**Background**

Small wafer makers and reclaim shops polish one face of 150 mm silicon wafers in batches too small for an automatic line. They need a floor-standing single-side wafer polishing machine that one operator loads by hand. Each wafer arrives waxed to a round carrier of 240 mm, a diameter fixed by the shops' waxing press.

**Goals**

- Polish four wafers per run, each wholly on the polishing surface throughout.
- Set the load on each wafer separately, from 20 to 75 kg. Friction on the wet pad reaches 0.35, and this drag must not lift any edge of a wafer.
- Run the polishing surface at 10 to 90 rpm, and turn each wafer at its own speed, up to 35 rpm.
- Feed 0.2 to 0.8 L/min of slurry, then pure water.
- Keep the polishing surface below 40 °C.
- True the worn base under the pad in place, flat within 0.015 mm.
- Leave 130 mm free under each wafer for loading.

**Constraints**

- Floor space 1,350 mm wide and 1,700 mm deep with the doors shut; height 2,600 mm.
- Dry mass up to 2,500 kg, the limit of the usual hoist.
- Supplies: 380 V three-phase with neutral, up to 8 kW; air at 5 to 6 bar; chilled water at 18 to 22 °C and 2 bar; pure water; a floor drain.
- Alkaline silica slurry, pH 10 to 11, wets the working area daily.
- Opening a guard or pressing the emergency stop acts through two channels and stops the polishing surface within 1 s. A raised load must not fall if air or current fails.
- 40 machines a year, in the middle price range: sound and repairable, without costly dedicated tooling.

**Design reasoning**

**Four wafers on one plate**

I start with the forces. At 75 kg each wafer takes 736 N, so the plate carries 2,943 N. With friction at 0.35 the drag is 1,030 N in all.

Four small plates, one per wafer, would fit the floor space. They would also need four spindles, four water unions and four surfaces to keep flat. I choose one plate under four heads.

A head needs a socket for the 240 mm carrier, with cooling channels, a seal and screws outside them, and grows to 372 mm. Four heads on a 540 mm circle stand 382 mm apart, which leaves 10 mm between them. The wafers then run between radii 195 and 345, so a 700 mm plate is enough. The carriers overhang its rim by 40 mm, which does no harm because only the wafer touches the pad. A plate under the whole carriers would be 780 mm, with 24% more area and no gain.

The drag acts at 270 mm, so the spindle needs 1,030 × 0.27 = 278 N m. A 4 kW motor gives 26.5 N m. Wedge belts of 125:180 and a 10:1 worm make 14.4:1, so 26.5 × 14.4 × 0.84 = 320 N m, and 1,440 rpm becomes 100 rpm. The reducer has a hollow shaft: the spindle passes through it and carries the water union at its lower end. Two preloaded taper roller bearings hold the spindle. They are far larger than 3 kN needs, but they are stiff and without play when the plate is trued.

**Pressing without tipping**

The drag decides the head. With an ordinary ball joint 73 mm above the pad, it would move the centre of pressure by 0.35 × 73 = 26 mm. A disc of 75 mm radius loses contact at one edge beyond a quarter of its radius, 19 mm. The joint's centre must therefore lie in the wafer's face. No ball fits there, so I use slices of two spheres about that point: a dome of radius 60 below a PTFE-coated shell, and a cup of radius 80 above it.

Both are needed. The parts that hang on the shell weigh about 38 kg. At 75 kg the shell pushes on the dome; at 20 kg it holds part of that weight back through the cup.

Air cylinders set the load. One cylinder beside the spindle, 120 mm off its axis, would tilt the spindle in its two bushes, whose centres are 165 mm apart. At a bush friction of 0.1 it would lose 2 × 0.1 × 120 / 165, about 15% of the load. Two 40 mm cylinders, one on each side, pull a common yoke and cancel this. Their rods point up, so the pressing air acts on the piston less the rod: at 4 bar, 2 × 1,144 × 0.4 = 915 N. A rising head weighs an estimated 53 kg, more than the lightest load, so balancing air stays under the pistons.

The spindle slides in a sleeve that turns in two ball bearings, and six splines pass the torque. A 0.4 kW servo drives the sleeve through 20:1 and 30:90, for 1.27 × 60 × 0.91 = 69 N m. One wafer's drag needs about 0.35 × 736 × 0.05 = 13 N m, so there is much in reserve.

For hands under a raised head, trapped air is not enough. A spring pushes a 20 mm bolt under each raised yoke, and air draws it back. The head can sink only 2 mm onto it.

**A frame that is open at the front**

A four-post frame could tuck its posts into the corners round the 1,184 mm basin, but the front pair would then stand only about 840 mm apart, and the basin could not pass between them. A C-frame leaves the front free. Its two webs are 15.88 mm thick and 305 mm deep in the column. Taken alone, they turn by 2,943 × 674 × 700 / (210,000 × 74.8 × 10⁶) = 0.00009 rad under full load, about 0.06 mm at the plate's axis. The heads tilt by a degree each way, so this does not reach the wafer.

The plate does need a true reference. A tool slide sits low in the column and works with the heads raised and no pressing force on the beam. It moves 295 mm and covers radii 80 to 350. Machining its seat to a hundredth in a welded frame would be costly, so its bed stands on four jacks with a 1 mm pitch. After a trial cut, 2.3 degrees on the rear pair changes the slope by 0.0064 mm over 170 mm, or 0.01 mm over the plate's face.

**Slurry, heat and guarding**

Pure water and slurry share a changeover valve, a needle valve with a 0.1 to 1 L/min meter, and four nozzles between the heads. The basin floor falls 1 in 40 to a sump. Wetted metal is mainly stainless steel 304 or 316, the tanks are polypropylene and the bellows EPDM. The iron table is nickel plated. These materials stand pH 10 to 11.

At 90 rpm friction makes 278 × 9.42 = 2.6 kW. Water runs through three ring channels in the table, and through each head. The 1.3 mm polyurethane pad insulates, however, so slurry and heads must take much of the heat.

Curved acrylic doors slide round the basin and open about 900 mm of the front without swinging into the aisle.

**Building forty a year**

No press tool pays at this number. Tubes are sawn, plates plasma- or laser-cut, and the frame is welded, stress-relieved and then machined at the spindle seat and the four head seats. Skins are laser-cut and folded, so their details must be holes and straight bends. Table, lap plate, spindle housing and head housings are sand-cast iron, turned where they fit. The basin dish is spun. Motors, reducers, bearings, cylinders, unions, pump and controls are bought.

The frame comes first, then the spindle with its bearings, reducer and motor. The basin drops in before the table and lap plate. Cylinders, guard and tool slide follow. The lower heads stand on the pad while their spindles, and then the sleeved housings, come down from above. Tanks, cabinet, pipes, doors and lid finish the machine.

**Against the brief**

The clamps, loading arm, chiller and thinner or lower ram called for below are still to be drawn into the model that follows. All four hold up its release.

- **Wafers on the pad:** met, with 5 mm left at the rim for waxing error and 0.5 mm of socket play.
- **Load:** to be tested at the top of the range. 75 kg needs 736 / 2,287 = 0.32 MPa without friction. The worst friction in bushes and splines adds about 200 N and makes it 4.1 bar, just over the 4 bar available. So I set the balancing air to 1.9 bar, which leaves 520 − 2 × 1,257 × 0.19 = 42 N of the head's weight to press as well: 915 + 42 = 957 N, against the 936 N needed. The low end is met: each head has its own proportional valve, and 20 kg needs (196 − 42) / 2,287 = 0.067 MPa.
- **Edges kept down:** to be tested. The drag itself has no lever about the joint. But two pins pass the torque to the lower head, about 52 mm above the pad and 50.5 mm off the axis. If one of them took all 13 N m, it would move the centre of pressure by 18 mm, close to the limit of 19 mm. A wafer 5 mm off centre, as the rim allows, makes it 23 mm. So a bronze ring floats between the pins and two lugs on the shell, and loads both pins alike. At a friction of 0.1 it still leaves up to 0.1 × (13 / 0.0505 + 13 / 0.047) = 53 N between them. This moves the centre by 53 × 52 / 736 = 4 mm, or 9 mm with the wafer off centre.
- **Speeds:** 100 and 3,000 / 60 = 50 rpm, both met. Full torque at 10 rpm is to be tested. A fan on the motor's shaft would then hardly cool it, and at 278 / 320 = 87% of its rated torque it would overheat. So the fan in its cowl has a motor of its own, and blows fully at every speed.
- **Slurry:** met, 0.1 to 1 L/min, then pure water.
- **Temperature:** missed in the worst corner. Heat enters the pad only where the wafers run, on π × (0.345² − 0.195²) = 0.254 m². There the pad passes about 0.2 × 0.254 / 0.0013 = 39 W/K and the four heads an estimated 40 W/K. With little slurry, 2,600 W then warm the surface by about 33 K over water at 22 °C, to 55 °C; at 75 kg the limit holds to about 49 rpm. A chiller of the machine's own must send coolant below 40 − 33 = 7 °C through lagged lines; how far below, and where it stands, has to be worked out.
- **Flatness:** to be tested; the jacks can correct to about 0.01 mm.
- **Loading room:** met, 153 mm with the head on its latch, and still 139 mm while a carrier passes under the socket's rim.
- **Size and mass:** met as drawn, at 1,184 × 1,532 × 2,300 mm and about 2,000 kg; whether chiller, arm and clamps also fit within the limits has to be worked out.
- **Supplies:** met as drawn, at about 6.6 kW, with air regulated to 4 bar for the load; the 1.4 kW left must still be checked against the chiller.
- **Safety:** the guard and stop circuits have two channels, and latches hold fully raised heads. Partway up the need is missed: only air trapped by check valves holds a head, and its leakage is to be tested. On the way down this air has 1.9 bar, but the weight needs 520 / (2 × 1,257) = 0.207 MPa, so a head caught there first sinks by up to 160 × (1 − 2.9 / 3.07) = 9 mm. A spring-closed clamp must hold each head at any height, against its weight and the pressing air, 53 × 9.81 + 915 = 1,435 N; it needs room above the cylinders, where a raised head ends 7 mm under the lid, and how to make that room has to be worked out. The brake should stop the plate in 0.09 × 151 / 40 = 0.34 s; the inertia is an estimate, so this is to be tested.
- **Cost:** not costed; the shapes need little dedicated tooling.

I accept some weak spots. Pad drag presses the spindle against its bushes with 844 and 586 N, so friction there can hide up to 143 N of a 736 N load, and the splines add about 13 / 0.023 × 0.1 = 57 N; the real force needs calibrating. The slurry tank holds about 15 L, half an hour at 0.5 L/min. The rear heads are 0.78 m in from the front rim, a long reach with a 4 kg carrier. This one I can't accept, and loading the rear heads by hand is missed: a loading arm on the frame must bear the carrier in, lift it and turn it home; its travel has to be worked out. The tool's ram passes only 3.7 mm under the raised sockets, or 1.7 mm with a head down on its latch, so the heads must be left level: a full degree of tilt drops a socket's rim by 136.5 × sin 1° = 2.4 mm, into the ram's way when the head is latched. This stays open, and the ram must become thinner or run lower before release. Changing the lap plate means drawing 26 plugs. The machine has no residual-current device, so the plant's socket needs one of type B; whether the shops have it must still be asked.

design.py (build123d, millimetres) builds the pieces and their assembly, and ends with product, the parts list, where each made piece names the folder of its shop programs. Its other words: bodies: what moves as one, the first standing still; joins: how the copies of a body hold; joints: a tree, each at 0 in the pose drawn; after: joints that move first; stops: copies that meet at the end of a range; loops: pins that close a linkage; couples: gears, screws, belts and cables; springs: their two ends; order: each copy with the way it comes from, and how far; show: about six seconds of the product at work; comes_out: pulls right out; along: threaded on before the wire is fixed; yearly: how many are made in a year; spec: the ratings, loads, sizes and flows of such a product; drives: what moves each axis; tools: tool points with their payload; unit: two parts of one bought reducer or screw; harnesses: wires and cables with their ends, holds and runs, cut to length. Part 1 of 10:

FILE: design.py
"""Four-head single-side wafer polisher. The origin is on the floor under the platen's axis; the front is -y."""

import math
from collections import Counter

from build123d import *


# Screw holes: clearance (ISO 273, medium), counterbore, and how deep a blind thread runs in the frame
CLEAR = {3: 3.4, 4: 4.5, 5: 5.5, 6: 6.6, 8: 9, 10: 11, 12: 13.5}
COUNTERBORE = {5: 10, 6: 11, 8: 15, 10: 18, 12: 20}
BLIND = 14

# Turned pieces: chamfer of the corners, height of a register and its play, the wheel's undercut at a ground shoulder, and a thread's relief (DIN 76)
EDGE, SPIGOT, PLAY, UNDERCUT_W, UNDERCUT_DEEP, RELIEFS = 0.5, 5, 0.04, 3, 0.3, {1.5: (3, 1.15), 2: (4, 1.5)}
WIDE_PLAY = 0.15  # in the registers of table, seal cap and hubs

# Cut edges that a hand meets are broken by this much; holes up to this size lie under a screw or hold a clinch nut, and stay square
BREAK, COVERED_HOLE = 0.3, 7

# Body
HALF, FRONT, BACK = 490, -420, 930
UNDER, DECK, HOOD, TOP = 110, 1020, 1695, 2135
COLUMN, BAY = 520, 610  # y of the column's front, and of the bay that takes the basin
CHEEK_Y, NOSE_X, NOSE_Y = -325, 280, -460  # the hood's angled corners
SKIN, JAMB, RELIEF = 1.9, 22, 2
INNER, EAVES = HALF - SKIN, TOP - SKIN

# Frame
TUBE, TUBE_WALL, SILL, SILL_WALL, VENT_D = 76.2, 4.76, 25.4, 3, 5
FLOOR_T, DECK_T, WEB_T, HEAD_PLATE_T, TIE_T = 12.7, 19.05, 15.88, 25.4, 9.53
FRAME_FRONT, FRAME_BACK = FRONT + SKIN + SILL, BACK - SKIN - SILL
POST_X, POST_YS = INNER - TUBE / 2, (FRAME_FRONT + TUBE / 2, FRAME_BACK - TUBE / 2)
SPAN_X, SPAN_Y, MIDDLE_Y = 2 * (INNER - TUBE), FRAME_BACK - FRAME_FRONT - 2 * TUBE, (FRONT + BACK) / 2
FLOOR, DECK_UNDER, HEAD_PLATE = UNDER + TUBE + FLOOR_T, DECK - DECK_T, HOOD + HEAD_PLATE_T
WEB_X, WEB_FRONT, WEB_BACK = 304, -355, FRAME_BACK - TUBE
RIB_H, CROSS_RIB_H, CROSS_RIB_Y = 200, 150, 195
POST_L, EAVES_FRONT, EAVES_RAIL_T = DECK_UNDER - UNDER - SILL, -220, 12.7
VENTS = {"Front post": 90, "Rear post": 270, "Column post": 270, "Cross tube": 0, "Side tube": 270}
SHACKLE_YS, SHACKLE_D, SHACKLE_DROP = (-100, 440), 32, 45
HAND_HOLES, HAND_HOLE_D = [(-120, 1890), (240, 1890)], 140
LID_SCREWS = [(x, y) for x in (-INNER + SILL / 2, INNER - SILL / 2) for y in (-190, 300, 790)]
RAIL_LID_SCREWS = [(0, y - EAVES_FRONT) for x, y in LID_SCREWS if x > 0]
LID_WEB_SCREWS = [(side * (WEB_X + WEB_T / 2), -300) for side in (-1, 1)]
FOOT_D, FOOT_H, FOOT_STUD, FOOT_THREAD = 80, 20, 160, 20

# Doors and panels
DOOR_W, DOOR_DEEP, DOOR_Z, DOOR_H = 900, 21, 162, 820
CABINET_Z, CABINET_H = 1040, 1075
HINGE_X, HINGE_Y, HINGE_D, HINGE_H, HINGE_INSET, DOOR_SWING = -459, FRONT + 8, 14, 40, 120, 111
SEAL_W, SEAL_T = 50, 6
STIFFENER_L, STIFFENER_W, STIFFENER_H, STIFFENER_BRIM, STIFFENER_T = 700, 50, 15, 16, 1.21
STIFFENER_ZS, PANEL_STIFFENER_Z = ((360, 780), (1240, 1780)), 570
CONTACT_T = 0.6  # toothed washers bite through the paint, and earth the lid and the rear panel
SERVICE_Z, SERVICE_H, SERVICE_T, PANEL_Z, PANEL_H, PANEL_W = 140, 240, 3.04, 382, 614, 930
PANEL_SCREWS = [(x, z) for x in (-POST_X, POST_X) for z in (410, 690, 970)]
SERVICE_SCREWS = [(x, z) for x in (-POST_X, POST_X) for z in (165, 355)]
POST_SCREWS = [(0, z - UNDER - SILL) for x, z in PANEL_SCREWS + SERVICE_SCREWS if x > 0]
KEEPER_W, KEEPER_H, KEEPER_T, LATCH_ZS, DOOR_SWITCH_ZS, LOCK_X, LOCK_Z = 36, 70, 6.35, (570, 775), (860, 1480), 350, 1580
KEEPER_X, KEEPER_Y, KEEPER_THREAD = SPAN_X / 2 - KEEPER_W / 2, FRAME_FRONT + 10, (18, 1)
LATCH_OUT, DOOR_SWITCH_OUT, PLUG_BEHIND = KEEPER_Y - FRONT - 2 * SKIN, 24, 25  # each is screwed to its place and locked by a nut

# Console, gauges, tower, isolator
CONSOLE_Y, KNEE, LEAN = -528, 2005, 7
CHIN_Y = CONSOLE_Y + (KNEE - HOOD) * math.tan(math.radians(LEAN))
FASCIA_T, CONTROL_W, CONTROL_H, CONTROL_DROP, CONTROL_OPENING = 3.04, 472, 272, 162, (440, 240)
CONTROL_SCREWS = [(u * (CONTROL_W / 2 - 7), v * (CONTROL_H / 2 - 7)) for u in (-1, 0, 1) for v in (-1, 1)]
SCREEN_X, SCREEN_W, SCREEN_H, SCREEN_LIP, GLASS_W, GLASS_H = -48, 315, 230, 8, 262, 186
START_AT, STOP_AT, EMERGENCY_AT, BUTTON_HOLE = (143, 60), (195, 60), (178, -45), 22.3
GAUGE_Y, GAUGE_Z, GAUGE_W, GAUGE_H, GAUGE_OPENING = 239, 1884, 268, 174, (230, 148)
GAUGES, REGULATORS = [(-72, 29), (72, 29)], [(-72, -46), (72, -46)]
GAUGE_SCREWS = [(x, y) for x in (-126, 126) for y in (-79, 79)]
GAUGE_HOLE, REGULATOR_HOLE, CLINCH_HOLE = 50, 28.5, 5.4
TOWER_Y, TOWER_Z, TOWER_OUT, TOWER_D, TOWER_TOP, TOWER_BOLT_R, TOWER_HOLE, TOWER_NECK = -280, 2097, 66, 50, 2300, 27, 14, 42
TOWER_CAP, TOWER_RIBS, TOWER_RIB_PITCH = 12, 8, 7
ISOLATOR_Y, ISOLATOR_Z, ISOLATOR_D, ISOLATOR_RIM_W, ISOLATOR_RIM_H = -187, 691, 130, 9, 10
CASE_W, CASE_H, CASE_DEEP, CASE_LID, CASE_GLAND, CASE_GLAND_OFF = 90, 120, 90, 15, 24, 45  # the isolator's sealed case

# Flow meters for the slurry and the heads' water, on the column's left side
METER_Y, METER_Z, METER_PLATE_W, METER_PLATE_H, METER_OPENING = 690, 1440, 170, 210, (138, 178)
METERS, METER_STUBS = [(-35, 0), (35, 0)], [(0, -63.5), (0, 63.5)]
METER_SCREWS = [(x, y) for x in (-77, 77) for y in (-97, 97)]
METER_W, METER_H, METER_DEEP, METER_BEHIND, METER_THREAD = 32, 165, 30, 35, (18, 1)
FLOAT_SENSOR_AT, FLOAT_SENSOR_D, FLOAT_SENSOR_L = (0, -30), 8, 12

# Behind the meters lies a wet duct. A welded wall and a gland plate shut it off from the cabinet, and it drains through the deck
SPLASH_WALL_W, GLAND_PLATE_D, GLAND_PLATE_T, CABINET_GLAND, CABINET_GLAND_BORE = 110, 124, 6.35, (25, 1.5), 10
LEAK_SENSOR_D, LEAK_SENSOR_H, DUCT_SENSOR_AT = 26, 12, (-440, 650)

# Basin and guard
RIM, RIM_R, TRACK_W, TRACK_H = 1243, 592, 47.6, 22.2
BASIN_R, BASIN_T, BASIN_KNEE, DISH_R, DISH_BORE_R = 578, 2.66, 1120, 503, 270
HOOP_D, HOOP_WALL, HOOP_R = 38.1, 2, 501
BASIN_FLOOR, BASIN_TOP, BASIN_FLANGE_W, BASIN_FLANGE_T = DECK + HOOP_D, RIM - TRACK_H, 34.925, 6.35
DISH_BEND, DISH_LAP, SPACER_D = 8, 14, 31.75
COLLAR_R, COLLAR_TOP, BASIN_BOLT_R = 330, 1112, 290
DRAIN_AT, DRAIN_D, DRAIN_WALL, DRAIN_END, DRAIN_HOSE_D, DRAIN_HOSE_L = (270, -285), 31.75, 1.5, 970, 40, 545
SUMP_D, SUMP_BORE, SUMP_ZS, DRAIN_BORE, SIEVE_SEAT_D, SIEVE_SEAT, OVERFLOW_D, OVERFLOW_TOP = 63, 52, (1026, 1042), 25, 58, 4, 25.4, 1090
DISH_TOP, DRAIN_ANGLE = BASIN_FLOOR + BASIN_T, math.degrees(math.atan2(DRAIN_AT[1], DRAIN_AT[0]))
FALL, FALL_T, FALL_EDGE, FALL_GAP = 1 / 40, 1.52, 352, 1.5  # a second floor slopes down to an edge just short of the sump
ROOF_T, ROOF_BORE_R, ROOF_BOLT_R, TRACK_BOLT_R, TRACK_SUNK, TRACK_CHAMFER = 6.35, 448, 462, 552.7, 2.2, 2
TRACK_UNDER = HOOD - ROOF_T - TRACK_H
PANE_T, GROOVE_W, GROOVE_DEEP, UPPER_GROOVE_DEEP, SLIDER_R, PANE_R = 4, 5, 5, 19, 563.5, 575.5
PANE_Z, PANE_H = RIM - GROOVE_DEEP, 435.5  # with 12 of room above, a door or pane lifts out of the lower groove and swings clear
WEEP_ANGLES = (0, -30, -60, -85, -95, -120, -150, 180)  # notches drain the doors' grooves into the basin
PANE_FROM, PANE_ARC = -28, 92  # degrees from +x, on the right
SLIDER_FROM, SLIDER_ARC, SLIDER_TRAVEL = -36.5, 64, 53
GRIP_W, GRIP_T, GRIP_H = 20, 10, 400
TONGUE_X, TONGUE_GAP = 258, 3  # the column's front reaches in to the fixed panes, between the tracks
SIEVE_T, SIEVE_HOLE, SIEVE_PITCH = 1.52, 3.5, 5.3
EXHAUST_AT, EXHAUST_D, EXHAUST_HOLE, EXHAUST_TOP = (-385, 100), 76.2, 77.5, TOP + 40
EXHAUST_FLANGE_D, EXHAUST_BOLT_R, GASKET_T, GASKET_SQUEEZED = 120, 50, 2, 1.7

# Platen
PLATEN_D, LAP_BORE, LAP_T, PAD_T, PAD = 700, 160, 12.7, 1.3, 1185
TABLE_COVER_T, TABLE_T = 14, 38
LAP_Z = PAD - PAD_T - LAP_T
TABLE_TOP, TABLE_SEAT = LAP_Z - TABLE_COVER_T, 1100
TABLE_WAYS, TABLE_WAY_W, TABLE_WAY_DEEP, RETURN_X = (130, 210, 290), 24, 14, -34
TABLE_BOLT_R, TABLE_RIM_BOLT_R, LAP_BOLT_R, TABLE_SEAL_D, FLANGE_SEAL_D = 68, 337, 100, 640, 95
TABLE_HUB_D, TABLE_CONE_D, TABLE_CLAMP, TABLE_THREAD, PIPE_SEAT, PIPE_SEAT_D, SUPPLY_D, RETURN_D = 220, 520, 31, 18, 12, 18, 13, 12
WAY_FLOOR = TABLE_TOP - TABLE_WAY_DEEP
LAP_SPIGOT, LAP_THREAD, LAP_SUNK, LAP_PLUG_D, TABLE_COVER_SUNK = 3, 8.5, 4, 16, 0.5  # the lap's screws lie under plugs, which are faced with it
LAP_PLUG_THREAD = (6, 1)
DOWEL_D, DOWEL_L, DOWEL_HOLE, SCREW_SEAL_D, SEALING_RING_T = 8, 16, 8.2, 14, 1.5
SLINGER_Z, SLINGER_H, SLINGER_BORE, SLINGER_SCREW_Z, SLINGER_ANGLES, SLINGER_THREAD = 1090, 50, PLATEN_D + 0.2, 1130, range(0, 360, 60), 12
GRIP = 0.02  # interference of a bearing's ring
CORD, CORD_GROOVE_W, CORD_GROOVE_DEEP = 3.5, 4.7, 2.7  # O-rings and their grooves
SPINDLE_SEAT, HOUSING_Z, HOUSING_TOP, DECK_BORE, DECK_SEAT_D = DECK - 1, 750, 1050, 290, 384
HOUSING_BOLT_R, CAP_BOLT_R, REDUCER_BOLT_R = 170, 105, 126
HOUSING_D, HOUSING_CORES, HOUSING_RIBS, HOUSING_RIB_T, HOUSING_RIB_R, HOUSING_SPIGOT, HOUSING_CONE = 210, (144, 164), 6, 16, 140, 14, 40
HOUSING_FLANGE_D, HOUSING_FLANGE_T, HOUSING_FOOT_D, HOUSING_FOOT_T, HOUSING_HEEL_D, SPOT_FACE = 380, 25, 280, 20, 230, 2
GREASE_THREAD, GREASE_ZS, GREASE_ANGLE, GREASE_WAY, GREASE_REACHES = (8, 1), (845, 960), 270, 6, (23, 15, 60)  # lower nipple, upper nipple, relief valve
GREASE_RISER, GREASE_RISER_D, GREASE_POCKET_D, GREASE_RELIEF_Z = (92, 100), 5, 12, 761  # a drilling between these radii takes the upper nipple's grease over its bearing
BAFFLE_T, BAFFLE_BORE = 1.21, 101  # a disc under the upper cup keeps the grease in the rollers
CAP_D, CAP_T, CAP_SPIGOT_D, CAP_THREAD, UPPER_SEAL, LOWER_SEAL = 240, 20, 192, 20, (120, 150, 12), (80, 100, 10)
SPINDLE_FLANGE_T, SPINDLE_BORE, CHAMBER_D, CHAMBER_DEEP, KEY_L, KEY_W, KEY_DEEP = 20, 22, 84, 6, 100, 12, 5  # key DIN 6885 12 x 8
UNION_THREAD, UNION_THREAD_L, BEARING_THREAD_Z = (27, 1.5), 22, 758
LOWER_CUP, SPINDLE_END, SPINDLE_FLANGE_D, WATER_PIPE_D, WATER_PIPE_Z = 810, 555, 170, 12.7, 505
REDUCER_FLANGE_T, REDUCER_FACE, REDUCER_HUB, REDUCER_BORE, REDUCER_PCD, WORM_Y, WORM_RATIO = 25, 72.5, 155, 42, 165, 110, 10
REDUCER_Z, REDUCER_SPIGOT_D, REDUCER_CLAMP = HOUSING_Z - REDUCER_FLANGE_T - REDUCER_FACE, 130, 13
WHEEL_UNDER, WHEEL_TOP = REDUCER_Z - REDUCER_HUB / 2, REDUCER_Z + REDUCER_HUB / 2
WHEEL_PILOT_D, WHEEL_FLOAT = 40, 2  # the reducer's own bearings locate its wheel, which floats on the key, clear of the spindle's shoulder
WHEEL_SHOULDER = WHEEL_TOP + WHEEL_FLOAT
OIL_BATH_H, WHEEL_BOSS_D, WHEEL_END_PLAY = 44, 76, 0.1
UNION_END, LINK_T, LINK_W, LINK_BOLT_R = 420, 4.76, 30, 18
MOTOR_PULLEY, WORM_PULLEY, WEDGE_CENTRES, SHAFT_X, PULLEY_X = 125, 180, 459.6, -150, -190  # belt SPA 1400
MOTOR_BASE_T, MOTOR_BASE_XS, MOTOR_BASE_HALF, MOTOR_SLIDE, MOTOR_H = 12.7, (8, 272), 200, 100, 112  # the centres close by 33 to fit the belt, and open by 27
JACK_BLOCK, JACK_BLOCK_L, JACK_Z, JACK_GAP, JACK_L = 25.4, 40, 10, MOTOR_SLIDE / 2, 120  # two screws push the motor's base back to tension the belt
OIL_PLUG_AT = (-105, -105)
MOTOR_Z = FLOOR + MOTOR_BASE_T + MOTOR_H
WEDGE_SLOPE = math.degrees(math.asin((REDUCER_Z - MOTOR_Z) / WEDGE_CENTRES))
MOTOR_Y = WORM_Y + WEDGE_CENTRES * math.cos(math.radians(WEDGE_SLOPE))
MOTOR_SLOTS = [(x, y) for x in (28, 252) for y in (-130, 130)]
JACKS = [(SHAFT_X + x, MOTOR_Y - MOTOR_BASE_HALF) for x, y in MOTOR_SLOTS[::2]]
BELT_BACK_X, BELT_BACK_T, BELT_BACK_FOOT, BELT_COVER_DEEP, BELT_COVER_RS, PILLARS = -160, 3.04, 36, 55, (110, 110), [(160, 0), (320, 0)]
BELT_FOOT_SCREWS, BELT_ARM_SCREW = [(-183, 380), (-183, 515)], (-183, 880)

# Heads. Each has its motor toward -x and a cylinder on each side along y; those on the left are turned by 180 degrees
HEAD_COUNT, HEAD_CIRCLE, LIFT, TILT = 4, 540, 155, 1
HEAD_XY = HEAD_CIRCLE / 2 * math.cos(math.radians(45))
WAFER_D, WAFER_T, WAFER_FLAT = 150, 0.675, 57.5
CARRIER_D, CARRIER_T, CARRIER_LEAD = 240, 22, (1.3, 3.5)
BAYONET_ANGLES, BAYONET_TURN, BAYONET_PIN_D, BAYONET_PIN_L, CATCH_DROP = range(0, 360, 120), 8, 6, 22, 9  # a carrier is pushed up and turned onto three pins, which lift it
BAYONET_W, BAYONET_DEEP, BAYONET_PLAY, DETENT_DEEP, PLUNGER_ANGLE = 8, 6.5, 0.5, 2, 180  # a ball plunger keeps it from turning back
CUSHION_D, CUSHION_BORE, CUSHION_T, CUSHION_VENTS, CUSHION_VENT_W, CUSHION_WEB = 220, 60, 1, 6, 3, 15
NOTCH_W, NOTCH_RS = 44, (105, 148)  # two notches in the socket let the fingers onto the carrier's rim
FACE = PAD + WAFER_T + CARRIER_T + CUSHION_T  # the pressure plate's working face
PLATE_D, PLATE_T, SOCKET_D, SOCKET_DEEP, COVER_D, COVER_T = 340, 15, 273, 15, 372, 22
HEAD_WAYS, HEAD_WAY_W, HEAD_WAY_DEEP, WATER_X, WATER_D = (40, 80, 120), 12, 7, 10, 6
PLATE_SEAL_D, PLATE_BOLT_R, PLATE_SUNK, PLATE_THREAD, HUB_THREAD = 280, 157, 7, 14, 15
HUB_D, HUB_H, HUB_FLANGE_D, HUB_FLANGE_T, HUB_BOLT_R, HUB_Z = 116, 76, 168, 8, 72, FACE + PLATE_T + COVER_T
BOOT_Z, BOOT_D, BOOT_T, BOOT_NECK = 1326, 230, 5, 166
BOOT_GRIP, BOOT_BOLT_R, BOOT_WASHER_T = 0.2, 47, 1.5  # the acetal flange hangs on its bearing by three wide washers
FOLDS, FOLD_PITCH, FOLD_D, FOLD_ROOT_D, CUFF, RUBBER = 11, 30, 212, 176, 17, 2
BELLOWS_Z, LIP_SQUEEZED, LIP_BOLT_R = BOOT_Z + BOOT_T, 1.7, 102
QUILL_D, SPLINES, SPLINE_W, SPLINE_ROOT_D, SPLINE_FROM, SPLINE_TO = 50, 6, 10, 43, 1580, 1800
QUILL_RUN_D = QUILL_D - PLAY  # it slides in two wrapped bushes, ISO 3547
HEAD_SEAT, BARREL_Z, BARREL_TOP, BARREL_D, BARREL_FLANGE_D, BARREL_BOLT_R = 1719, 1555, 1734, 135, 180, 79
BREATHER_D, BREATHER_MOUTH, BREATHER_R, BREATHER_Z = 6, 10, 61.5, 1668  # six drillings in the housing pass the 4 L of air that a stroke drives out of the bellows
SLEEVE_BEARING, YOKE_BEARING, BOOT_BEARING = (70, 110, 20), (30, 62, 23.8), (50, 80, 16)  # 6014, 3206, 6010
SLEEVE_Z, SLEEVE_TOP, BUSH_D, BUSH_L, NUT_D, NUT_BOLT_R = 1540, 1750, 55, 40, 64, 42
SLEEVE_FLANGE_D, SLEEVE_FLANGE_T, NUT_SPIGOT, NUT_FLANGE_T = 100, 13, 4, 8
PINION_TEETH, WHEEL_TEETH, TOOTH_PITCH, WHEEL_W, TOOTHED_W, SERVO_X, PLANET_RATIO = 30, 90, 5, 30, 25, -142, 20  # belt 600-5M-25
BRIDGE_TOP, BRIDGE_ROOF, PLANET_L, PLANET_SPIGOT_D, PLANET_BOLT_R = 1792, 8, 98, 50, 35
BRIDGE_L, BRIDGE_W, BRIDGE_SPAN, BRIDGE_CORNER, BRIDGE_HOLE = 130, 64, 94, 11, 8  # the holes have play to tension the belt
BRIDGE_SCREWS = [(x, y) for x in (-18, 18) for y in (-56, 56)]
UNION_Z, UNION_TOP, UNION_SEALS, GALLERIES, LEAK_Z = 1808, 1877, (1828, 1850, 1872), (1839, 1861), 1819
UNION_D, UNION_SHAFT_D, ROTOR_D, ROTOR_COLLAR_D, ROTOR_RING_D, ROTOR_RING_T, UNION_PIN_D, UNION_PIN_AT = 70, 40, 50, 62, 53, 2, 4, (32, 0)
GALLERY_D, GALLERY_W, GALLERY_RAMP, GALLERY_HOLE = 38, 6, 3, 5  # the spindle's cross holes end in grooves, so that they cut no O-ring
CYLINDER_BORE, CYLINDER_STROKE, CYLINDER_L, CYLINDER_W, CYLINDER_BOLTS, ROD_D, ROD_OUT, CYLINDER_THREAD = 40, 160, 205, 54.5, 38, 12, 7, 16  # ISO 21287
CYLINDER_Y, CYLINDER_SUNK = 120, 7
ROD_END, REED_Z = HEAD_PLATE + CYLINDER_L + ROD_OUT + CYLINDER_STROKE - LIFT, CYLINDER_STROKE + 10
REED_SLOT, REED_DEEP = (15, 20), 4
YOKE_Z, YOKE_D, YOKE_ARM_T, YOKE_EYE_D, YOKE_LIP_D, YOKE_CAP_T, YOKE_BOLT_R, QUILL_TOP = 1886, 96, 20, 30, 55, 7.94, 42, 1920
ROD_BUSH_D, ROD_BUSH_BORE, ROD_FLANGE_D, ROD_FLANGE_T, ROD_WASHER_T, ROD_FLOAT, ROD_PLAY = 14, 8.4, 24, 3, 2, 1, 0.2  # the yoke floats on the rods, sideways and along them
ARM_Z = ROD_END + ROD_FLANGE_T
ROD_BUSH_TOP = ARM_Z + YOKE_ARM_T + ROD_PLAY

# Gimbal, heights from the pad. A shell on the spindle's nose lies between a dome on the water cover and a cup in the hub.
# Both spheres have their centre in the wafer's face, so the pad's drag has no lever to tip the head
DOME_R, DOME_FILLET, CUP_R, SHELL_PLAY, SHELL_ROOM, WELL_D, WELL_FLOOR, HUB_SPIGOT, HUB_BORE = 60, 6, 80, 0.04, 2, 122, 44.5, 3, 58
CUP_PLAY = 0.15  # behind the shell, so that the hub's screws never pinch it
SHELL_D, BRIM_D, BRIM_TOP, NECK_D, NECK_TOP, NOSE_D, NOSE_H = 82, 100, 56.5, 52, 105, 40, 73
NOSE_PIN_D, NOSE_PIN_L, NOSE_PIN_H, HUB_PLUG = 8, 50, 92, 12  # a head comes off whole when this cross pin is driven out through the hub's two plugged holes
NOSE_PIN_HOLE = 8.2  # the pin is tight in the shell and free in the nose, which seats on the socket's floor
PIN_D, PIN_L, PIN_R, SHELL_NOTCH, NOSE_Z, NOSE_SHOULDER = 8, 24, 50.5, 14, PAD + NOSE_H, PAD + NECK_TOP + UNDERCUT_W
DRIVE_RING_D, DRIVE_RING_BORE, DRIVE_RING_T, LUG_W, PIN_ROOM = 119, 88, 10, 10, 1.5  # the ring lies loose in the water cover's well, round the dome
PORT_SEAL_D, PORT_CORD, PORT_GLAND, DOME_GLAND = 10, 2.5, 1.9, 2.2  # the water crosses nose and dome inside O-rings, squeezed by a quarter

# Safety latch of each head, counted inward from the web. Its cylinder's spring pushes a bolt under the raised head, and air draws it back
BOLT_D, BOLT_BACK, BOLT_TIP, BOLT_STROKE, BOLT_FLAT, BOLT_FLAT_L, BOLT_RAMP, BOLT_GAP, BOLT_THREAD = 20, 17, 77, 15, 7, 40, 14, 2, 17
BOLT_Z = YOKE_Z - YOKE_CAP_T + LIFT - BOLT_GAP - BOLT_FLAT
LATCH_D, LATCH_NOSE, LATCH_SPIGOT_D, LATCH_BACK, LATCH_FLANGE_D, LATCH_FLANGE_T, LATCH_BOLT_R, LATCH_DOG_Z = 40, 62, 32, -28, 66, 10, 26, 42
MINI_BORE, MINI_D, MINI_L, MINI_CAP, MINI_THREAD, MINI_NOSE, MINI_ROD_OUT, MINI_ROD_THREAD, THIN_NUT = 20, 30, 108, 16, (22, 1.5), 20, 44, 20, 4  # cylinder ISO 6432

# Facing unit, heights from its bed's underside
SHELF, BED_HALF, BED_FRONT, BED_BACK, BED_T, FACING_TRAVEL = 1250, 86, 405, 900, 20, 295
BED_JACK_THREAD, BED_GAP, BED_JACK_TOP, BED_JACK_FOOT, BED_JACK_HEAD, BED_JACK_NUT = (18, 1), 6, 35, (22, 4), (14, 7), (24, 6)  # four hollow jacks tram the bed to the spindle; its screws pass through them
SHELF_TOP, BED_FOOT, BED_TOE, BED_SCREWS = SHELF - BED_GAP, 126, BAY + 12, [(x, y) for x in (-111, 111) for y in (640, 810)]
CHEEK_X, CHEEK_BACK, CHEEK_TAIL, CHEEK_TOP = BED_HALF - WEB_T / 2, 760, 50, 103  # two cheeks make the bed a channel, and a rib stands under each
CHEEK_SCREWS = [(x, y) for x in (-CHEEK_X, CHEEK_X) for y in range(440, CHEEK_BACK, 75)]
RAM_X, RAM_W, RAM_Z, RAM_H, RAM_FRONT, TOOL_Y, TOOL_TIP = 35, 60, 50, 45, 339, 362, PAD + 5
RAIL_FRONT, RAIL_HOLES, CARRIAGE_YS = BED_FRONT, range(442, BED_BACK, 60), (740, 861)
CARRIAGE_SCREWS = [(x, y) for x in (-16, 16) for y in (-18, 18)]
FEED_X, FEED_Z, FEED_LEAD, STEPPER_Y, WALL_T, WALL_H = -28, 52, 4, 824, 12.7, 105
MOTOR_WALL_T, MOTOR_WALL_W, STEPPER_PILOT, STEPPER_BOLTS = 12, 64, 38.2, 47.14  # NEMA 23
FEED_NUT_D, FEED_NUT_BOLT_R, FEED_BUSH_D, STOP_PIN_D, BRACKET_SIDE, BRACKET_UNDER = 24, 16, 12, 10, 22, 21
RAM_BACK, RAM_CLAMP, WIPER_W, WIPER_T = 890, 25, 9, 3
BED_SUNK, WALL_THREAD, SHORT_THREAD = 7, 16, 10
BRACKET_Y, BRACKET_L, BRACKET_SUNK, BRACKET_SCREWS = 768, 30, 11, [(776, 75), (790, 75)]
WALL_SCREWS, MOTOR_WALL_SCREWS = [(-50, 10), (50, 10), (-CHEEK_X, 33), (CHEEK_X, 33)], [(FEED_X - 12, 818), (FEED_X + 12, 818)]
SHROUD_T, SHROUD_SCREWS = 1.21, [(460, 10), (580, 10)]

# Tool head, heights from the ram's underside. A tick of its dial is 0.01 of cut
TOOL_BLOCK, TOOL_BLOCK_H, TOOL_BLOCK_BOLTS, TOOL_CLAMP_Z = 44.45, 65, 32, -48
SLIDE_D, SLIDE_TOP, SLIDE_END, SLIDE_NUT, DOWNFEED = 25, -8, -88, 24, 9
GUIDE_Z, GUIDE_DOG, GUIDE_DEEP = -28, 4.5, 3  # a dog point in a groove keeps the slide from turning, and ends its travel
TOOL_D, TOOL_SOCKET, TOOL_FLAT, TOOL_SCREW_Z = 10, 23, 1, -78
DOWNFEED_THREAD, DOWNFEED_END, THRUST_D, THRUST_Z, THRUST_TOP = (8, 0.5), -29, 16, -4, 20
DIAL_D, DIAL_H, DIAL_Z, DIAL_BORE, TICKS, TICK_W, TICK_DEEP, TICK_LS = 32, 11, RAM_H + 0.7, 10, 50, 0.4, 0.2, (5, 3, 3, 3, 3)
INDEX_AT, INDEX_D, INDEX_L, DIAL_RANGE = (0, 19), 4, 24, 360 * DOWNFEED / DOWNFEED_THREAD[1]

# Slurry
TANK_L, TANK_W, TANK_H, TANK_T, TANK_X, TANK_Y, TANK_HOLE_X = 370, 220, 240, 8, 210, -250, 30
PUMP_BOLT_R, FLOAT_X, FLOAT_HOLE, FLOAT_STEMS, FILLER_AT, FILLER_D = 57.5, -110, 10.5, (200, 70), (-75, -60), 60
CLEAT_W, CLEAT_PLAY = 10, 1
STIRRER_X, STIRRER_BOLTS, STIRRER_PLATE_W, STIRRER_PLATE_L = 132, [(0, -38), (0, 38)], 48, 100
STIRRER_ROD_D, STIRRER_ROD_FROM, STIRRER_ROD_TO, STIRRER_SCREW_Z = 15.875, 4, 205, 15.5  # down from the motor's face
PADDLE_L, PADDLE_W, BLADE_L, BLADE_DROP = 64, 24, 20, 10
TRAY_L, TRAY_W, TRAY_H, TRAY_T, TRAY_CORNER, TRAY_DRAFT, TRAY_Y = 800, 400, 75, 3, 12, 4, -166  # it holds a full tank, 17 L
WASTE_X, WASTE_ZS, OUTLET_L, OUTLET_WALL, OUTLET_GRIP, OUTLET_BEND = 280, (310, 225), 70, 3, 35, 200  # the waste tank settles the sludge and runs over, through the service panel, to the plant's drain
WASTE_INLET_L, WASTE_INLET_OUT = 90, 45  # the drain hose is clipped onto a stub in the waste tank's lid
TANK_STOP_L, TANK_STOP_W, TANK_STOP_Y, TRAY_SENSOR_AT = 600, 45, TANK_Y + TANK_W / 2 + CLEAT_PLAY, (-250, 35)
OUTLET_YS, RETURN_AT = (TANK_Y + TANK_W / 2 - TANK_T, FRAME_BACK - OUTLET_GRIP - 2), (-110, 83)
NOZZLE_R, NOZZLE_D, NOZZLE_GAP, DISTRIBUTOR_Z, DISTRIBUTOR_D, FEED_PIPE_D, FEED_PIPE_HOLE = 115, 12.7, 15, 1275, 38, 19.05, 20
FEED_PIPE_WALL, FEED_PIPE_PITCH, FEED_PIPE_THREAD, PIPE_FLANGE_D, PIPE_BOLT_R = 3.96, 1.588, 14, 56, 20  # 3/4-16 UNF
DISTRIBUTOR_UNDER, DISTRIBUTOR_TOP, DISTRIBUTOR_BORE, NOZZLE_SEAT, NOZZLE_WAY, NOZZLE_BEND, NOZZLE_WALL, PIPE_WALL = 10, 22, 11, 12, 4, 30, 2, 1
FEED_PIPE_THREADED, JAM_NUT = 28, (28.6, 10.7)  # the nut locks the nozzles in the gaps between the heads
FEED_PIPE_Z = DISTRIBUTOR_Z + DISTRIBUTOR_TOP - FEED_PIPE_THREAD

# Air, water and mains
G8, G4, G2 = (9.73, 0.907), (13.16, 1.337), (20.96, 1.814)  # G1/8, G1/4 and G1/2: diameter and pitch
PIPE_CORES = {G8: 8.8, G4: 11.8, G2: 19}
MAIN_HOSE, SMALL_HOSE, FITTING_H, ELBOW_H, RUN_TEE_H, PORT_DEEP = 10, 6, 20, 13, 32, 9
PORT_Z, MAINS_X, AIR_X, WATER_XS, PURE_X = 260, 350, -20, (-130, -220), -330
BLOCK_W, BLOCK_D, BLOCK_SCREWS, BLOCK_THREAD, BLOCK_WAYS = 60, 38.1, [(-22, 0), (22, 0)], 15, ((10, 25), (8, 19))  # ways: bore and reach
FILTER_X, FILTER_Z, FILTER_SCREWS = 150, 310, [(0, -24), (0, 24)]
RINSE_AT, RINSE_SCREWS = (-348, 150), [(-42, 0), (42, 0)]
DUMP_AT, DUMP_SCREWS, DUMP_H = (195, 735), [(-38, 0), (38, 0)], 90
FLOW_AT, FLOW_SCREWS = (-283, 690), [(-25, 0), (25, 0)]
VALVES_Y, VALVE_SCREWS, HOSE_HOLE_Z = 450, [(x, y) for x in (-158, 158) for y in (-42, 42)], 1860
RISER_X, RISER_Y, CABLE_HOLE_Z, GUARD_GLAND_Y, GUARD_GLAND = 362, 740, 1460, -400, (20, 1.5)  # where lines pass the deck, the webs and the head plate
WEB_HOLES, WEB_HOLE_D = [(RISER_Y, CABLE_HOLE_Z), (VALVES_Y, HOSE_HOLE_Z)], 100
SPINE_Z, SPINE_W, SPINE_T, SPINE_SCREWS = 2015, 50, 6.35, [(-13, -35), (13, -35)]
MANIFOLD_D, MANIFOLD_Z, MANIFOLD_SCREWS, MANIFOLD_THREAD, INLET_WAY, OUTLET_WAY = 70, 1900, [(0, -20), (0, 20)], 22, (10, 42), (5, 30)
LEAK_AT, LEAK_TIE_Z, LEAK_HOLE_Z, LEAK_HOLE_D = (400, 14), 1790, 1758, 40  # what passes a union's seals runs down its own line, and drips into the basin in sight and clear of the pad
SENSOR_SCREWS, GUARD_SWITCHES, HOME_AT = [(-11, 0), (11, 0)], [(-30, -536), (30, -536)], (FEED_X, 783)
GUARD_SWITCH_DROP, GUARD_SWITCH_H = 24, 12  # on spacers, each switch faces its door's tag under the metal track, 6 away
GUARD_SWITCH_Z = HOOD - ROOF_T - GUARD_SWITCH_DROP

# Cabinet. Places on its plate are counted to the right as seen from behind, and from the floor
CABINET_FLOOR, BAR_W, BAR_T = 1378, 38.1, 12.7
MOUNTING_HALF, MOUNTING_Z, MOUNTING_TOP, MOUNTING_T, BAR_ZS = 295, 1385, 2005, 2.66, (1522, 1910)
MOUNTING_SCREWS = [(u, v) for u in (-283, 283) for v in BAR_ZS]
ROW_L, ROW_SCREWS, HAT_H, DUCT_W, DUCT_H, DUCT_WALL, DUCT_ZS = 470, [(-200, 0), (200, 0)], 7.5, 40, 80, 1.5, (1405, 1562, 1758)
UPRIGHT_X, DUCT_GAP, DUCT_LIP, WIRES_OFF_PLATE = 256, 40, 1, 30
DEVICES = {  # on top-hat rails: width, height, depth at the terminals, depth in all
    "Mains terminals": (31, 48, 37, 47), "Potential block": (37, 48, 37, 47), "Main breaker": (53.4, 85, 50, 73), "Drive breaker": (53.4, 85, 50, 73), "Pump breaker": (45, 85, 50, 80),
    "Control breaker": (17.8, 85, 50, 73), "Contactor": (45, 85, 73, 102), "Power supply": (60, 125, 115, 128), "Safety relay": (45, 100, 100, 120), "Controller": (130, 100, 52, 75),
    "Extension module": (45, 100, 52, 75), "Analogue module": (70, 100, 52, 75),
}
ROWS = {
    1483: ("Mains terminals", "Potential block", "Potential block", "Main breaker", "Control breaker", "Contactor", "Contactor", "Drive breaker", "Drive breaker", "Pump breaker", "Contactor"),
    1660: ("Power supply", "Potential block", "Potential block", "Safety relay", "Controller", "Extension module", "Analogue module"),
}
DRIVE_Z, DRIVES = 1907, {"Inverter": ((140, 184, 158), [-150]), "Servo drive": ((40, 168, 170), [-25, 35, 95, 155]), "Stepper drive": ((34, 118, 76), [210])}
FAN_AT, OUTLET_AT, FAN_CUT = (0, 1500), (-200, 1950), 124
INLET_D, INLET_DEEP, INLET_BOLTS, PLATE_EARTH_AT, SERVICE_EARTH_AT = 72, 85, 68, (135, -100), (280, 345)
DOOR_EARTH_X, DOOR_EARTH_Z = -330, 900

# Taper roller bearings 30220 and 30218: bore, outside and width in all; width of the cup; width of the cone and its rollers
UPPER_TAPER = UPPER_TAPER_BORE, UPPER_TAPER_OD, UPPER_TAPER_T = 100, 180, 37
LOWER_TAPER = LOWER_TAPER_BORE, LOWER_TAPER_OD, LOWER_TAPER_T = 90, 160, 32.5
UPPER_CUP_W, UPPER_CONE_W, UPPER_ROLLERS = 29, 34, 20
LOWER_CUP_W, LOWER_CONE_W, LOWER_ROLLERS = 26, 30, 21
CUP_ANGLE, ROLLER_LEAN, TAPER_CORNER = 16, 14.1, 2.5  # the cup's raceway and a roller's axis, from the shaft's
LOWER_CONE = LOWER_CUP - LOWER_TAPER_T

# Brake motor IEC 112M B3
MAIN_MOTOR_A = 190  # foot holes' spacing across the shaft
MAIN_MOTOR_B = 140  # foot holes' spacing along the shaft
MAIN_MOTOR_C = 70  # shaft's shoulder to the first foot holes
MAIN_MOTOR_K = 12  # foot holes
MAIN_MOTOR_HA = 14  # foot thickness
MAIN_MOTOR_D = 28  # shaft diameter
MAIN_MOTOR_E = 60  # shaft length from its shoulder
MAIN_MOTOR_F = 8  # key width
MAIN_MOTOR_GA = 31  # shaft's underside to the key's top
MAIN_MOTOR_KEY = 50  # key length
MAIN_MOTOR_TAP = 10  # centre thread in the shaft's end
MAIN_MOTOR_AC = 220  # housing diameter over the fins
MAIN_MOTOR_LB = 332  # length behind the shaft's shoulder
MAIN_MOTOR_AD = 164  # axis to the top of the terminal box
MAIN_MOTOR_BOX = 112  # terminal box width and length
MAIN_MOTOR_BRAKE = 70  # what the brake adds to its length, between the rear shield and the fan
BRAKE_ENTRY = 35  # from the motor's cable entry to the brake's
MOTOR_FEET = [(MAIN_MOTOR_C + x, side * MAIN_MOTOR_A / 2) for x in (0, MAIN_MOTOR_B) for side in (-1, 1)]

# Servo motor, flange 60
SERVO_MOTOR_SQ = 60  # flange square
SERVO_MOTOR_BOLTS = 70  # bolt circle, four holes at 45 degrees
SERVO_MOTOR_HOLE = 5.5  # clear hole
SERVO_MOTOR_N = 50  # spigot diameter h7
SERVO_MOTOR_T = 3  # spigot height
SERVO_MOTOR_LA = 7.5  # flange thickness
SERVO_MOTOR_D = 14  # shaft diameter h6
SERVO_MOTOR_E = 30  # shaft length from the flange's face
SERVO_MOTOR_F = 5  # key width
SERVO_MOTOR_TAP = 5  # centre thread
SERVO_MOTOR_LB = 100  # length behind the flange's face
SERVO_MOTOR_ENC = 56  # encoder cover, width

# Planetary gear motor, 36 mm
STIRRER_D = 36  # gearbox diameter
STIRRER_GEAR = 33  # gearbox length
STIRRER_CAN = 57  # motor length behind it
STIRRER_SHAFT = 8  # shaft diameter
STIRRER_FLAT = 7  # shaft thickness at the flat
STIRRER_CUT = 15  # length of the flat
STIRRER_E = 20  # shaft length from the front face
STIRRER_BOSS = 22  # centring boss diameter
STIRRER_BH = 2.5  # centring boss height
STIRRER_PCD = 28  # bolt circle, four M3
STIRRER_DEEP = 7  # depth of the holes

# Grease nipple M8x1, DIN 71412 A
GREASE_NIPPLE_D = 8  # thread, major diameter
GREASE_NIPPLE_DEEP = 5.5  # length of the thread
GREASE_NIPPLE_AF = 9  # hexagon, across flats
GREASE_NIPPLE_BODY = 3  # height of the hexagon
GREASE_NIPPLE_ANGLE = 0  # the head's lean from the thread's axis
GREASE_NIPPLE_Z = 3  # height at which the head's axis leaves the thread's
GREASE_NIPPLE_OUT = 0  # along the head's axis to its foot
GREASE_NIPPLE_HEAD = 6.5  # diameter of the head's bead, which the coupler grips

# Push button, 22 mm
PUSH_BEZEL = 29.5  # bezel diameter
PUSH_BEZEL_H = 11  # bezel height
PUSH_THREAD = 22  # barrel thread, major diameter
PUSH_BUTTON = 22.5  # button diameter
PUSH_RAISE = 6  # button's top above the bezel
PUSH_TRAVEL = 4  # button travel
PUSH_PANEL = 2  # panel thickness for which the nut is drawn
PUSH_BLOCKS = [-10, 10]  # x of each contact block's middle
PUSH_BLOCK_L = 40  # contact block length, along y
PUSH_DEPTH = 52  # depth behind the panel's front

# Emergency stop, 22 mm
EMERGENCY_D = 22  # threaded body in the hole
EMERGENCY_COLLAR = 29.5  # collar diameter
EMERGENCY_COLLAR_H = 11  # collar height
EMERGENCY_HEAD = 40  # mushroom head diameter
EMERGENCY_HEAD_H = 19  # head height
EMERGENCY_RISE = 39  # head's top above the panel
EMERGENCY_TRAVEL = 5  # travel to the latch
EMERGENCY_PANEL = 2  # panel thickness that it is drawn for
EMERGENCY_MAX_PANEL = 5  # thickest panel
EMERGENCY_NUT = 29  # fixing ring diameter
EMERGENCY_NUT_H = 6  # fixing ring height
EMERGENCY_DEEP = 47  # depth behind the panel's front
EMERGENCY_BLOCK_W = 10  # width of one contact block
EMERGENCY_BLOCK_L = 38  # length of the contact blocks
EMERGENCY_BLOCKS = 2  # contact blocks side by side
EMERGENCY_SCREW = 5.5  # head of a terminal screw, turned from behind


# Sketch helpers


def circle_of(radius, count, start=0):
    return [(radius * math.cos(a), radius * math.sin(a)) for a in (math.radians(start + 360 * k / count) for k in range(count))]


def square_of(pitch, x=0, y=0):
    return [(x + u * pitch / 2, y + v * pitch / 2) for u in (-1, 1) for v in (-1, 1)]


def moved(points, x=0, y=0):
    return [(u + x, v + y) for u, v in points]


def level(z):
    return Plane.XY.offset(z)


def across(y):
    """The plane of x and z at this y; it faces the front."""
    return Plane.XZ.offset(-y)


def circles(plane, points, d):
    with BuildSketch(plane) as sketch:
        with Locations(*points):
            Circle(d / 2)
    return sketch.sketch


def disc(plane, d, bore=0):
    with BuildSketch(plane) as sketch:
        Circle(d / 2)
        if bore:
            Circle(bore / 2, mode=Mode.SUBTRACT)
    return sketch.sketch


def hexagon(plane, flats):
    with BuildSketch(plane) as sketch:
        RegularPolygon(flats / 2, 6, major_radius=False)
    return sketch.sketch


def window(plane, u0, u1, v0, v1, radius=0):
    with BuildSketch(plane) as sketch:
        with Locations(((u0 + u1) / 2, (v0 + v1) / 2)):
            Rectangle(u1 - u0, v1 - v0)
        if radius:
            fillet(sketch.vertices(), radius)
    return sketch.sketch


def opening(plane, size, u=0, v=0):
    """The cut-out in the skin behind a screwed-on plate."""
    return window(plane, u - size[0] / 2, u + size[0] / 2, v - size[1] / 2, v + size[1] / 2, 5)


def slots(plane, points, length, width, angle=0):
    with BuildSketch(plane) as sketch:
        with Locations(*points):
            SlotOverall(length, width, rotation=angle)
    return sketch.sketch


def outline(plane, points):
    """A closed outline through (u, v) or (u, v, corner radius)."""
    corners = [p[:2] for p in points]
    clockwise = sum(a[0] * b[1] - a[1] * b[0] for a, b in zip(corners, corners[1:] + corners[:1])) < 0
    with BuildSketch(plane) as sketch:
        Polygon(*(corners[::-1] if clockwise else corners), align=None)
        for u, v, radius in (p for p in points if len(p) == 3):
            fillet(sketch.vertices().sort_by_distance((u, v, 0))[0], radius)
    return sketch.sketch


def steps(z, *lengths, zero=0):
    """Half section of a stepped shaft or bore from z upward: (diameter, z at which it ends), ..., counted from zero."""
    points = [(0, z - zero)]
    for d, end in lengths:
        points += [(d / 2, z - zero), (d / 2, end - zero)]
        z = end
    return outline(Plane.XZ, points + [(0, z - zero)])


def half_section(z, outside, inside, zero=0, edge=EDGE):
    """A turned piece from z upward, with its square corners chamfered. Its steps outside and inside are (diameter, z at which it ends); a cone adds its last diameter."""
    def corners(lengths, size):
        starts = [z] + [length[1] for length in lengths]
        points = [(d / 2, at - zero) for start, (first, end, *last) in zip(starts, lengths) for d, at in ((first, start), ((last or [first])[0], end))]
        return [(Vector(point), size) for point in dict.fromkeys(points)]

    rim, points = corners(outside, edge) + corners(inside, min(edge, EDGE))[::-1], []
    for (a, _), (b, size), (c, _) in zip(rim[-1:] + rim, rim, rim[1:] + rim[:1]):
        square = abs((b - a).dot(c - b)) < 1e-6 and (b - a).cross(c - b).Z > 0 and b.X > 0
        chamfered = size and square and min((b - a).length, (c - b).length) > 2 * size
        points += [b + (a - b).normalized() * size, b + (c - b).normalized() * size] if chamfered else [b]
    return outline(Plane.XZ, [(point.X, point.Y) for point in points])


def lead_in(d, z, length, rise):
    """The step of a cone from z upward that ends at this diameter."""
    return d - 2 * rise, z + length, d


def waist(d, low, high):
    """The steps of a shaft that is eased between two seats, so that a bearing passes."""
    eased = round(d) - 2 * UNDERCUT_DEEP
    return (d, low), (d, low + 1, eased), (eased, high - 1), (eased, high, d)


def undercut(d, z, width=UNDERCUT_W, deep=UNDERCUT_DEEP):
    """Half section of a groove from z upward in a shaft or a bore of this diameter."""
    return window(Plane.XZ, d / 2 - deep, d / 2 + UNDERCUT_DEEP, z, z + width)


def countersink(size, sunk=0):  # ISO 10642
    return 2.24 * size + 2 * sunk


def beside(points, gap):
    """The line that runs this far to the left of an open line."""
    normals = [Vector(a[1] - b[1], b[0] - a[0]).normalized() for a, b in zip(points, points[1:])]
    shifts = [(m + n) * (gap / (1 + m.dot(n))) for m, n in zip(normals[:1] + normals, normals + normals[-1:])]
    return [(u + s.X, v + s.Y) for (u, v), s in zip(points, shifts)]


def folded(plane, points, t=SKIN, radius=None):
    """Section of a sheet whose outside turns left through these corners, bent at a radius of one thickness if no other is given."""
    inner, radius = beside(points, t)[::-1], radius or t
    return outline(plane, [points[0], *((*p, radius + t) for p in points[1:-1]), points[-1], inner[0], *((*p, radius) for p in inner[1:-1]), inner[-1]])


def cord_groove(z, bore):
    """For pressure from inside: the ring lies against the outer wall."""
    return disc(level(z), bore + 2 * CORD, bore + 2 * (CORD - CORD_GROOVE_W))


def screw_grooves(z):
    """For pressure from outside: each ring lies against the inner wall."""
    return [disc(Plane((*at, z)), SCREW_SEAL_D + 2 * CORD_GROOVE_W, SCREW_SEAL_D) for at in SEALED_SCREWS]


def water_way(z, radii, width, inlet_x, outlet_x):
    """Cooling channels: out along +x to the outer ring, then back through both halves of each ring in turn."""
    inner, middle, outer = radii
    gap = 1.7 * width
    reach = [math.sqrt(r * r - gap * gap) for r in (inner, middle)]
    with BuildSketch(level(z)) as sketch:
        add(disc(Plane.XY, 2 * outer + width, 2 * outer - width))
        for r, x in zip(radii, reach):
            SlotArc(Edge.make_three_point_arc((x, gap), (-r, 0), (x, -gap)), width)
        for x0, x1, y in ((inlet_x, outer - 1, 0), (1 - outer, -middle - 1, 0), (1 - inner, outlet_x, 0), (*reach, gap), (*reach, -gap)):
            with Locations(((x0 + x1) / 2, y)):
                Rectangle(x1 - x0, width)
        with Locations((inlet_x, 0), (outlet_x, 0)):
            Circle(width / 2)
    return sketch.sketch

def wrap(z, r_near, r_far, centres):
    """What a belt encloses round a wheel at the origin and one along +x."""
    c = (r_near - r_far) / centres
    s = math.sqrt(1 - c * c)
    near, far = [(r_near * c, k * r_near * s) for k in (1, -1)], [(centres + r_far * c, k * r_far * s) for k in (1, -1)]
    with BuildSketch(level(z)) as sketch:
        with BuildLine():
            ThreePointArc(near[0], (-r_near, 0), near[1])
            Line(near[1], far[1])
            ThreePointArc(far[1], (centres + r_far, 0), far[0])
            Line(far[0], near[0])
        make_face()
    return sketch.sketch


def radial(angle, radius, z):
    """A plane that faces outward on a cylinder about z."""
    way = Vector(1, 0, 0).rotate(Axis.Z, angle)
    return Plane(way * radius + Vector(0, 0, z), x_dir=Vector(0, 0, 1).cross(way), z_dir=way)


def ring(d, bore, length):
    with BuildPart() as piece:
        extrude(disc(Plane.XY, d, bore), length)
    return piece.part


def deburred(sheet, t, size, seams=()):
    """The sheet with the cut edges of both its sides broken, but for those that close a welded corner at these points. Size 0 leaves it as cut."""
    if not size:
        return sheet
    with BuildPart() as piece:
        add(sheet)
        sides = [face for face in piece.faces() if 2 * face.area > t * face.outer_wire().length]
        rims = [edge for face in sides for wire in face.wires() if wire.length > math.pi * COVERED_HOLE for edge in wire.edges()]
        chamfer([edge for edge, count in Counter(rims).items() if count == 1 and all(edge.distance_to(at) > size for at in seams)], size)
    return piece.part


def box_section(size, wall):
    with BuildSketch() as sketch:
        RectangleRounded(size, size, 2 * wall)
        RectangleRounded(size - 2 * wall, size - 2 * wall, wall, mode=Mode.SUBTRACT)
    return sketch.sketch


CUT = Mode.SUBTRACT
NUMBERS, SIDES, ENDS = range(1, HEAD_COUNT + 1), (1, -1, -1, 1), (1, 1, -1, -1)  # heads 1 and 4 stand on the right, 1 and 2 behind
HEADS = [Pos(side * HEAD_XY, end * HEAD_XY, 0) * Rot(0, 0, 90 - 90 * side) for side, end in zip(SIDES, ENDS)]
RODS, TELL_TALES = [(0, -CYLINDER_Y), (0, CYLINDER_Y)], [(side * LEAK_AT[0], end * LEAK_AT[1]) for side, end in zip(SIDES, ENDS)]
CONTROLS = Pos(0, CONSOLE_Y, KNEE) * Rot(90 + LEAN, 0, 0) * Pos(0, -CONTROL_DROP, 0)  # the console's leaning face
BELT_GUARD = Pos(BELT_BACK_X - BELT_BACK_T, WORM_Y, REDUCER_Z) * Plane.YZ.location * Rot(0, 0, -WEDGE_SLOPE)  # x runs from the worm to the motor
HOOD_SIDE = [(NOSE_X, NOSE_Y), (HALF, CHEEK_Y), (HALF, BACK), (HALF - JAMB, BACK)]
NOSE_CORNER, CHEEK_CORNER = beside(HOOD_SIDE, SKIN)[:2]  # inside the skin
CHEEK_W, CHEEK_ANGLE, CHEEK_MIDDLE = math.dist(NOSE_CORNER, CHEEK_CORNER), math.degrees(math.atan2(CHEEK_Y - NOSE_Y, HALF - NOSE_X)), (Vector(NOSE_CORNER) + Vector(CHEEK_CORNER)) / 2
HOUSING_SCREWS, BASIN_SCREWS = circle_of(HOUSING_BOLT_R, 8, 22.5), circle_of(BASIN_BOLT_R, 6, 30)
TRACK_SCREWS, ROOF_SCREWS, TOWER_SCREWS = circle_of(TRACK_BOLT_R, 12, 15), circle_of(ROOF_BOLT_R, 8, 22.5), circle_of(TOWER_BOLT_R, 4, 45)
BARREL_SCREWS, CYLINDER_SCREWS, PIPE_SCREWS = circle_of(BARREL_BOLT_R, 6), [screw for rod in RODS for screw in square_of(CYLINDER_BOLTS, *rod)], circle_of(PIPE_BOLT_R, 3)
SIDE_NUTS = moved(GAUGE_SCREWS, GAUGE_Y, GAUGE_Z) + moved(TOWER_SCREWS, TOWER_Y, TOWER_Z)
GUARD_SWITCH_SCREWS = [screw for at in GUARD_SWITCHES for screw in moved(SENSOR_SCREWS, *at)]
DISH = [(DISH_BORE_R, 0), (DISH_R, 0), (BASIN_R - BASIN_T, BASIN_KNEE - BASIN_FLOOR), (BASIN_R - BASIN_T, BASIN_KNEE - BASIN_FLOOR + DISH_LAP)]
SEALED_SCREWS = circle_of(sum(TABLE_WAYS[1:]) / 2, 8, 22.5) + circle_of(sum(TABLE_WAYS[:2]) / 2, 6, 30) + circle_of(LAP_BOLT_R, 4, 45)  # between the water ways, and inside them
TABLE_COVER_SCREWS = circle_of(TABLE_RIM_BOLT_R, 12, 15) + SEALED_SCREWS
DUCTS = [Pos(0, z) for z in DUCT_ZS] + [Pos(-UPRIGHT_X, DUCT_ZS[0] + (ROW_L - DUCT_W) / 2) * Rot(0, 0, 90)]
HATS = [Pos(0, z) for z in ROWS]
CAP_SCREWS, FOOT_SCREWS, REDUCER_SCREWS = circle_of(CAP_BOLT_R, 6), circle_of(REDUCER_BOLT_R, 6), circle_of(REDUCER_PCD / 2, 4, 45)
